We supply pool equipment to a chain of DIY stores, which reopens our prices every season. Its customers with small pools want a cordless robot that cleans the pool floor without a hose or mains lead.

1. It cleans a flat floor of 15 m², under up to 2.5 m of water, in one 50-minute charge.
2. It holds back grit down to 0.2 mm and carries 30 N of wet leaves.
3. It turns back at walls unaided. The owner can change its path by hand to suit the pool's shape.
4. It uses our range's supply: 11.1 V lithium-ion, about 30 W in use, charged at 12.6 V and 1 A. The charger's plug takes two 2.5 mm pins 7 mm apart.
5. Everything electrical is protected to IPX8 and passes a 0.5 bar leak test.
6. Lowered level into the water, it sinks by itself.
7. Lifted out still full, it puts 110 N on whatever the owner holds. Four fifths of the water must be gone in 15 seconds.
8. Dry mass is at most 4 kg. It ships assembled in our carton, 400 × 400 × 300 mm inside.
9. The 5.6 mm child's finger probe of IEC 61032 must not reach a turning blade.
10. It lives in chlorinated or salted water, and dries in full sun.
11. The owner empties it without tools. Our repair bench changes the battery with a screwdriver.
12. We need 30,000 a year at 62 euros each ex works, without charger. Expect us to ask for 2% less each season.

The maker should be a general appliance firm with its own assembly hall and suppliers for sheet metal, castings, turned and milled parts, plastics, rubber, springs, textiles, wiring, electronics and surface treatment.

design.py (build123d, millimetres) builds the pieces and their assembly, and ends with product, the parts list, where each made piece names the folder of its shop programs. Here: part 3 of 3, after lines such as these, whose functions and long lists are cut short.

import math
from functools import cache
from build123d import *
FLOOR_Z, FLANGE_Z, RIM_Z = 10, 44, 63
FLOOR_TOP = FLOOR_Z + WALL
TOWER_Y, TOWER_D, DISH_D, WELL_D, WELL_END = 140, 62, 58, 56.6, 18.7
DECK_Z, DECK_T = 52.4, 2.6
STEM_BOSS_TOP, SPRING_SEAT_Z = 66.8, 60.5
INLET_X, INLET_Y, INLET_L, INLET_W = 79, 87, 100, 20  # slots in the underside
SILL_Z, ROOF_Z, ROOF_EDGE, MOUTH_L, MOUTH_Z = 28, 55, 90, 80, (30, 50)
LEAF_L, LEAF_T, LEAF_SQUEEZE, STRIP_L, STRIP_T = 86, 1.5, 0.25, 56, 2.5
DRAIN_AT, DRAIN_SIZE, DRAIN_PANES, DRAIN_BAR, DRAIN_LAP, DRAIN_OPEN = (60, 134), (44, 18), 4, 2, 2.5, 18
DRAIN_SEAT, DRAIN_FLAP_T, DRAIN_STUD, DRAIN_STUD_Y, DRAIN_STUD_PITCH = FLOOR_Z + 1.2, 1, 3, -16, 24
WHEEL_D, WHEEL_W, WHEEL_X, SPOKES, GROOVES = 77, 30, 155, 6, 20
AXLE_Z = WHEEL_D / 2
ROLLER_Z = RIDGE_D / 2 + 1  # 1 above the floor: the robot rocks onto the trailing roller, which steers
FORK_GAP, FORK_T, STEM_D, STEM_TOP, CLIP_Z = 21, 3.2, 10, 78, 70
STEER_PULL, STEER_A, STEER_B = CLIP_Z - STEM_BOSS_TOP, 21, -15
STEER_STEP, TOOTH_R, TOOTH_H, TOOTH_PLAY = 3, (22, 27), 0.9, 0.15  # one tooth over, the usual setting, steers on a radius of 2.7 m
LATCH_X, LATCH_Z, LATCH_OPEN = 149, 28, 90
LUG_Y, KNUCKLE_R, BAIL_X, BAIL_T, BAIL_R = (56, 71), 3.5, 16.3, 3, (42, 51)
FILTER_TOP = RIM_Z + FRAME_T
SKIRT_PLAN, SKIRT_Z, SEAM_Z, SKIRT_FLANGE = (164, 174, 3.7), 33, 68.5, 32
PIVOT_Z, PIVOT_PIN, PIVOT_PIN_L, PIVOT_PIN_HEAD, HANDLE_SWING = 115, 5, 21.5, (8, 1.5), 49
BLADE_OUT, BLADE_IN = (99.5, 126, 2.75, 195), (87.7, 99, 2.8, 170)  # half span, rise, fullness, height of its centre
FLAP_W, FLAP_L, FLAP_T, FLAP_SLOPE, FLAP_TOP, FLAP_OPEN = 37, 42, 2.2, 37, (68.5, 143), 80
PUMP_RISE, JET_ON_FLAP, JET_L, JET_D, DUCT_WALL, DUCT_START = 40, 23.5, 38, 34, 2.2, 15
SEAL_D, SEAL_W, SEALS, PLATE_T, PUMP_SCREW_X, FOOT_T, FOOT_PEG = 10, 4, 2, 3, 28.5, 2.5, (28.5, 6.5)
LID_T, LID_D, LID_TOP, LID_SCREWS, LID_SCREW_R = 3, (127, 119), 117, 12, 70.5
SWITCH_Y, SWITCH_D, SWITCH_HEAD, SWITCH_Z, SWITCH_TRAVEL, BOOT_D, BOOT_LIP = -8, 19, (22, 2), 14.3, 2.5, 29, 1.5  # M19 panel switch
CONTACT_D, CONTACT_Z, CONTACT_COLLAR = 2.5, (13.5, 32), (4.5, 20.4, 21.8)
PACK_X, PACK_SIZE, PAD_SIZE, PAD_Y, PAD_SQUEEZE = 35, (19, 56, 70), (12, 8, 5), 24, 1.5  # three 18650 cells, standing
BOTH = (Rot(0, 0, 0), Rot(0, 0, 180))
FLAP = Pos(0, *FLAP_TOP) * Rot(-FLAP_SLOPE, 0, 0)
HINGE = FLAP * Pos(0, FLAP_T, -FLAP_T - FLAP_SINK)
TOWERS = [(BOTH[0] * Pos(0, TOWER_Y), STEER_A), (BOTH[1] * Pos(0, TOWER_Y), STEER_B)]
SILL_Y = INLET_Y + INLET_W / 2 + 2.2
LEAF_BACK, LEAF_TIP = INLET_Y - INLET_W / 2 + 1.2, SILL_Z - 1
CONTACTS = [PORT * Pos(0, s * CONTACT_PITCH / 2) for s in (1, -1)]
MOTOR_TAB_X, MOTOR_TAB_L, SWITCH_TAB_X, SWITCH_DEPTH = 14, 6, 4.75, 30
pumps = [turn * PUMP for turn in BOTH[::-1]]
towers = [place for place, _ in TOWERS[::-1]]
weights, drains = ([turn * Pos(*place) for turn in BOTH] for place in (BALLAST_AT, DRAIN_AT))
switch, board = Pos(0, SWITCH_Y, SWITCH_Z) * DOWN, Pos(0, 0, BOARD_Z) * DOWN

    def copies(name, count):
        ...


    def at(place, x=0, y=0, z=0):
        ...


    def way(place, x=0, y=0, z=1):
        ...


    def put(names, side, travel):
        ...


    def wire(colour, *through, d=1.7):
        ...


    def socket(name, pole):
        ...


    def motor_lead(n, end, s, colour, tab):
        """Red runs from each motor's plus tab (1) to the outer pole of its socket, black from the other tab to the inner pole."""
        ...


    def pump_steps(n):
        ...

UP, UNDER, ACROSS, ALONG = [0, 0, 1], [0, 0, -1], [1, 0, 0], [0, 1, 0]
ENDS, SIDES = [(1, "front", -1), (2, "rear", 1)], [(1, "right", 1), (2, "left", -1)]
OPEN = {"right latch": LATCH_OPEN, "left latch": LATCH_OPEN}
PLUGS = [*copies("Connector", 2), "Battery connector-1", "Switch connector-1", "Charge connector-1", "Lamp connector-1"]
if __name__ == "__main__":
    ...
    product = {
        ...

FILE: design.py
        "joins": [
            *[[pin, "Tray-1", "press"] for pin in copies("Axle pin", 2) + copies("Latch pin", 4)],
            *[[f"Roller pin-{n}", f"Fork-{n}", "press"] for n in (1, 2)],
            *[[seal, f"Motor mount-{k // SEALS + 1}", "press"] for k, seal in enumerate(copies("Shaft seal", 2 * SEALS))],
            *[[flap, "Tray-1", "snap"] for flap in copies("Drain flap", 2)],
            *[[screen, "Tray-1", "weld"] for screen in copies("Drain screen", 2)],  # its rim is sunk into the floor by ultrasound
            *[[f"Hub cap-{n}", f"Wheel-{n}", "snap"] for n in (1, 2)],
            *[[pin, "Handle-1", "press"] for pin in copies("Handle pin", 2)],
            *[["Housing-1", pin, "overmould"] for pin in copies("Charging pin", 2)],
            *[[part, "Control board-1", "solder"] for part in PLUGS],
            ["Filter frame-1", "Filter mesh-1", "overmould"], ["Port plug-1", "Housing-1", "press"],
            *[[pad, "Battery-1", "glue"] for pad in copies("Battery pad", 2)], ["Filter seal-1", "Housing-1", "glue"],  # self-adhesive
            ["Port potting-1", "Housing-1", "glue"],
        ],
        "joints": [
            *[{"name": f"{side} wheel", "type": "hinge", "on": "tray", "moves": f"{side} wheel", "at": [s * WHEEL_X, 0, AXLE_Z], "axis": ACROSS} for _, side, s in SIDES],
            *[{"name": f"{end} steering", "type": "turn-slide", "on": "tray", "moves": f"{end} fork", "at": [0, s * TOWER_Y, DECK_Z], "axis": UP, "lifted": True,
               "range": {"slide": [-STEER_PULL, 0], "turn": sorted([0, TOWERS[2 - n][1]])}, "after": {f"{end} steering.slide": -STEER_PULL}} for n, end, s in ENDS],
            *[{"name": f"{end} roller", "type": "hinge", "on": f"{end} fork", "moves": f"{end} roller", "at": [0, s * TOWER_Y, ROLLER_Z], "axis": ACROSS} for _, end, s in ENDS],
            *[{"name": f"{side} latch", "type": "hinge", "on": "tray", "moves": f"{side} latch", "at": [s * LATCH_X, 0, LATCH_Z], "axis": [0, s, 0], "range": [0, LATCH_OPEN],
               "holds_by": [f"{side} bail", "Skirt-1"]} for _, side, s in SIDES],
            {"name": "lift", "type": "slide", "on": "tray", "moves": "upper", "at": [0, 0, RIM_Z], "axis": UP, "range": [0, 170], "after": OPEN, "comes_out": True, "holds_by": "hand"},
            {"name": "filter lift", "type": "slide", "on": "tray", "moves": "filter", "at": [0, 0, RIM_Z], "axis": UP, "range": [0, 70], "after": {**OPEN, "lift": 170}, "comes_out": True, "holds_by": "hand"},
            {"name": "handle", "type": "hinge", "on": "upper", "moves": "handle", "at": [0, 0, PIVOT_Z], "axis": ACROSS, "range": [-HANDLE_SWING, HANDLE_SWING], "holds_by": ["Friction ring-1", "Dome-1"]},
            *[{"name": f"{end} pump", "type": "hinge", "on": "upper", "moves": f"{end} impeller", "at": at(pumps[n - 1]), "axis": way(pumps[n - 1], z=-1)} for n, end, _ in ENDS],  # clockwise from the outlet
            *[{"name": f"{end} flap", "type": "hinge", "on": "upper", "moves": f"{end} flap", "at": at(BOTH[2 - n] * HINGE), "axis": [s, 0, 0], "range": [0, FLAP_OPEN], "holds_by": "load"} for n, end, s in ENDS],
            {"name": "button", "type": "slide", "on": "upper", "moves": "button", "at": at(switch), "axis": UP, "range": [0, SWITCH_TRAVEL]},
        ],
        "stops": [
            *[{"joint": f"{side} latch", "at": angle, "between": [f"Latch-{n}", other]} for n, side, _ in SIDES for angle, other in ((0, "Skirt-1"), (LATCH_OPEN, "Tray-1"))],
            *[{"joint": "handle", "at": s * HANDLE_SWING, "between": ["Handle-1", "Dome-1"]} for s in (1, -1)],
            *[{"joint": f"{end} flap", "at": angle, "between": [f"Outlet flap-{n}", f"Duct-{n}"]} for n, end, _ in ENDS for angle in (0, FLAP_OPEN)],
            *[{"joint": f"{end} steering.turn", "at": angle, "between": [f"Fork-{n}", "Tray-1"]} for n, end, _ in ENDS for angle in (0, TOWERS[2 - n][1])],
        ],
        "drives": [{"joint": f"{end} pump", "by": [f"Motor-{n}", f"Motor shaft-{n}"], "rated": 0.05, "peak": 0.1, "speed": 4000 * 6} for n, end, _ in ENDS],
        "limbs": [{"name": f"{name} inlet", "of": f"Inlet flap-{n}", "box": [[INLET_X - LEAF_L, ROOF_EDGE, LEAF_TIP - 1], [INLET_X + LEAF_L, SILL_Y + 5, ROOF_Z - 0.5]],
                   "at": [s * INLET_X, s * (ROOF_EDGE + 0.5), ROOF_Z - 0.5], "axis": [s, 0, 0], "range": [0, 70]} for n, name, s in ((1, "rear", 1), (2, "front", -1))] + [
                  {"name": f"{name} drain", "of": f"Drain flap-{n}", "box": [[-DRAIN_SIZE[0], DRAIN_STUD_Y + 3.5, FLOOR_Z - 1], [DRAIN_SIZE[0], DRAIN_SIZE[1], FLOOR_TOP]],
                   "at": at(drains[n - 1], 0, DRAIN_STUD_Y + 3.5, DRAIN_SEAT - DRAIN_FLAP_T / 2), "axis": [-s, 0, 0], "range": [0, DRAIN_OPEN]} for n, name, s in ((1, "rear", 1), (2, "front", -1))] + [
                  {"name": f"{side} bail", "of": f"Latch-{n}", "box": [[5, -LUG_Y[1] - 1, 6], [BAIL_X + 6, LUG_Y[1] + 1, 65]],
                   "at": [s * (LATCH_X + BAIL_X + BAIL_T / 2), 0, LATCH_Z + 6], "axis": [0, s, 0], "range": [0, 4]} for n, side, s in SIDES],
        "followers": [{"joint": f"{side} bail", "between": [f"{side} bail", "Skirt-1"], "toward": -1} for _, side, _ in SIDES],
        "springs": [{"copy": f"Index spring-{n}", "from": ["tray", [0, s * TOWER_Y, SPRING_SEAT_Z]], "to": [f"{end} fork", [0, s * TOWER_Y, CLIP_Z]]} for n, end, s in ENDS],
        "rolls": {"along": ALONG, "wheels": [[f"{side} wheel", f"Wheel-{n}"] for n, side, _ in SIDES] + [[f"{end} roller", f"Roller-{n}"] for n, end, _ in ENDS]},
        # Rails. Battery: 11.1 V, 2.6 Ah, 2.8 A in use; its leads reach J1, then a 5 A time-lag fuse and, by J2, the latching button, which cuts everything behind it.
        # Motor rail: 11.1 V behind the button; front motor on J3 and Q1, rear motor on J4 and Q2, 2.7 A each, one at a time, started softly and cut off at 5 A by the shunt, which U4 reads at 0.4 V an ampere.
        # The pumps start 15 s after switching on, and stop within a second if the shunt finds them running dry. The button's light ring, 15 mA, is on J6 and Q4.
        # Logic: 3.3 V, 30 mA, from U1 to controller, current amplifier, accelerometer and buzzer, all on the board. Charge: 12.6 V, 1 A, from the two pins by J5 and a diode; R13 tells the controller,
        # which then keeps the pumps off; the charger's own lamp shows when it is full. Leads are 0.75 mm2, the charging pins' 0.33, the light ring's 0.14;
        # those from the housing have a loop, so that they can be plugged in with the lid 60 away
        "cables": [
            *[wire(colour, ((PACK_X - PACK_SIZE[0] / 2, 7, 30 + k), (-1, 0, 0)), ((8, 17, 28 + k), (-0.5, 1, 0)), ((-4, 30, 30 + k), (-1, 0, 0.2)), ((-14, 20, 37 + k), (0, -1, 0.4)), ((-2, 10, 43 + k), (1, 0, 0.2)),
                   ((12, 2 * k, 48 + k), (1, -0.2, 0.4)), ((21, 2 * k, 64), UP), socket("battery", pole)) for colour, pole, k in (("red", -1, -1.2), ("black", 1, 1.2))],
            *[wire("red", ((SWITCH_TAB_X * x, SWITCH_Y - 1, SWITCH_Z + SWITCH_DEPTH + 4), (0, -1, 0)), ((3 + 1.5 * x, -29, 39), (0, -1, -0.8)), ((-11, -39 - 1.2 * x, 28), (-1, 0, 0)),
                   ((-26 - x, -30 - x, 42), (-0.5, 0.7, 1)), ((-35 - x, -12 - x, 64), (-0.1, 0.5, 1)), socket("switch", -x)) for x in (1, -1)],
            *[wire(colour, (at(place, z=CONTACT_Z[1]), UP), ((-38 + 1.5 * pole, -7, 42), (0, 1, 0)), ((-37 + 1.5 * pole, 16, 30), (0.3, 1, 0)), ((-31 + 1.5 * pole, 29, 42), UP),
                   ((-35 + 1.2 * pole, 13 + pole, 64), (-0.1, -0.6, 1)), socket("charge", pole), d=1.4) for colour, pole, place in zip(("red", "black"), (-1, 1), CONTACTS)],
            *[motor_lead(*pump, *lead) for pump in ENDS for lead in (("red", 1), ("black", -1))],
            *[wire(colour, ((0.25, SWITCH_Y + pole * SWITCH_TAB_X, SWITCH_Z + SWITCH_DEPTH + 4), (1, 0, 0)), ((11.5 + 0.8 * pole, -22, 44), (0.2, -1, -0.5)), ((18, -38 + 0.8 * pole, 32), (1, -0.3, 0)),
                   ((26 - 0.8 * pole, -38, 44), UP), ((21.7 - 0.8 * pole, -22, 60), (0, 1, 1)), ((21.7 - 0.8 * pole, -10 + 0.5 * pole, 80), (0, 0.3, 1)),
                   ((28, socket("lamp", pole)[0][1] - 1, 89), (1, 0.2, 0.2)), socket("lamp", pole), d=1.1)
              for colour, pole in (("red", -1), ("black", 1))],
        ],
        "order": [
            {"put": ["Tray-1"]},
            *[put(copies(name, count), UP, 70) for name, count in (("Drain screen", 2), ("Ballast plate", 2), ("Ballast washer", 2), ("Ballast screw", 2), ("Inlet flap", 2), ("Flap strip", 2), ("Strip screw", 4))],
            put(copies("Drain flap", 2), UNDER, 10),
            *[step for n, end, _ in ENDS for step in (
                {"group": f"{end} fork", "steps": [{"put": [f"Fork-{n}"]}, put(f"Roller-{n}", UNDER, 45), put(f"Roller pin-{n}", way(towers[n - 1], 1, 0, 0), 35)]}, put(f"@{end} fork", UNDER, 80),
                put(f"Index spring-{n}", UP, 25), put(f"Stem clip-{n}", way(towers[n - 1], 0, 1, 0), 16))],
            *[step for n, _, s in SIDES for step in (
                put(f"Wheel-{n}", [s, 0, 0], 40), put(f"Axle pin-{n}", [s, 0, 0], 45), put(f"Hub cap-{n}", [s, 0, 0], 15))],
            {"group": "filter", "steps": [{"put": ["Filter mesh-1"]}, put("Filter frame-1", UP, 10)]}, put("@filter", UP, 40),
            {"group": "upper unit", "steps": [
                {"put": ["Lid-1"]},
                {"group": "board", "steps": [{"put": ["Control board-1"]}, put(PLUGS, UNDER, 10)]}, put("@board", UNDER, 60), put(copies("Board screw", 4), UNDER, 50),
                *[step for n, end, _ in ENDS for step in (
                    {"group": f"{end} pump", "steps": pump_steps(n)}, put(f"@{end} pump", way(pumps[n - 1]), 80),
                    put(copies("Mount screw", 8)[4 * n - 4:4 * n], way(pumps[n - 1], z=-1), 60), put(f"Duct-{n}", way(pumps[n - 1]), 45),
                    put([f"Duct screw-{2 * n - 1}", f"Duct screw-{2 * n}"], way(pumps[n - 1]), 55))],
                {"group": "housing", "steps": [
                    {"put": copies("Charging pin", 2)}, put("Housing-1", UNDER, 30), {"put": ["Port potting-1"], "in_place": "poured"}, put("Port plug-1", UNDER, 15), put("Filter seal-1", UNDER, 65),
                    {"group": "switch", "steps": [{"put": ["Switch-1", "Switch button-1"]}, put("Switch shim-1", UP, 45), put("Switch boot-1", UNDER, 10)]}, put("@switch", UNDER, 50), put("Switch nut-1", UP, 65),
                    put("Battery-1", UP, 70), put(copies("Battery pad", 2), UP, 15), put("Housing ring-1", UP, 10)]},
                put("@housing", UNDER, 40), put(copies("Lid screw", LID_SCREWS), UNDER, 80), *[put(f"Outlet flap-{n}", way(BOTH[2 - n] * FLAP), 15) for n in (1, 2)],
                {"group": "dome", "steps": [
                    {"put": ["Dome-1"]},
                    {"group": "handle", "steps": [{"put": ["Handle-1"]}, *[put(f"Friction ring-{2 * n - k}", [(1 - 2 * k) * s, 0, 0], 10) for n, _, s in SIDES for k in (0, 1)]]}, put("@handle", UP, 60),
                    *[put(f"Handle pin-{n}", [-s, 0, 0], 30) for n, _, s in SIDES], put("Skirt-1", UNDER, 40), put(copies("Skirt screw", 8), UNDER, 60)]},
                put("@dome", UP, 130), put("Cap-1", UP, 50), put(copies("Post screw", 4), UNDER, 140)]},
            put("@upper unit", UP, 90),
            *[step for n, _, s in SIDES for step in (
                {"put": [f"Latch-{n}"], "path": [[0, 0, 0.55], [s * 45, 0, 0]]}, put(f"Latch pin-{2 * n - 1}", [0, s, 0], 30), put(f"Latch pin-{2 * n}", [0, -s, 0], 30))],
        ],

        "show": [
            {"move": {"rear pump": 1440, "rear flap": FLAP_OPEN, "rear inlet": 50, "front inlet": 50, "roll": -160}, "seconds": 1.2},
            {"move": {"rear flap": 0, "front pump": 1440, "front flap": FLAP_OPEN, "roll": 0}, "seconds": 1.2},
            {"move": {"front flap": 0, "rear inlet": 0, "front inlet": 0, "handle": HANDLE_SWING}, "seconds": 0.5},
            {"move": {"handle": 0, "rear drain": DRAIN_OPEN, "front drain": DRAIN_OPEN}, "seconds": 0.4},
            {"move": {**OPEN, "rear drain": 0, "front drain": 0}, "seconds": 0.6},
            {"move": {"lift": 170}, "seconds": 0.8},
            {"move": {"filter lift": 70}, "seconds": 0.7},
            {"move": {f"{end} steering.slide": -STEER_PULL for _, end, _ in ENDS}, "seconds": 0.3},
            {"move": {f"{end} steering.turn": TOWERS[2 - n][1] for n, end, _ in ENDS}, "seconds": 0.4},
            {"move": {"front steering.turn": 0, "rear steering.turn": STEER_STEP}, "seconds": 0.3},
            {"move": {f"{end} steering.slide": 0 for _, end, _ in ENDS}, "seconds": 0.3},
        ],
        "carries": [{"on": ["Tray-1"], "newtons": 30}],  # a tray full of wet leaves
        "spec": {"size": [2 * WHEEL_X + WHEEL_W, 2 * SKIRT_PLAN[1], BLADE_OUT[1] + BLADE_OUT[3]], "grams": 3600, "volts": 11.1, "watts": 30, "run_hours": 0.83,
                 "ip": 68,  # the sealed unit is IPX8, with no rating for dust
                 "loads": [{"on": "Handle-1", "newtons": 110, "way": UP, "at": [0, 0, BLADE_IN[1] + BLADE_IN[3]]},  # lifted out with seven litres in tray and dome, before they drain
                           {"in": "Housing-1", "bar": 0.5}],  # leak test; in use half of that presses from outside
                 "flows": [{"of": "water", "bar": 0.05, "in": start, "out": stop, "open": {"front inlet": 50, "rear inlet": 50, f"{end} flap": FLAP_OPEN}} for n, end, s in ENDS
                           for start, stop in (([-s * INLET_X, -s * INLET_Y, FLOOR_TOP], [s * INLET_X, -s * INLET_Y, RIM_Z - 3]),
                                               ([s * INLET_X, -s * INLET_Y, FILTER_TOP + 3], at(pumps[n - 1], 9, -3, JET_L - 3)))]},
    }
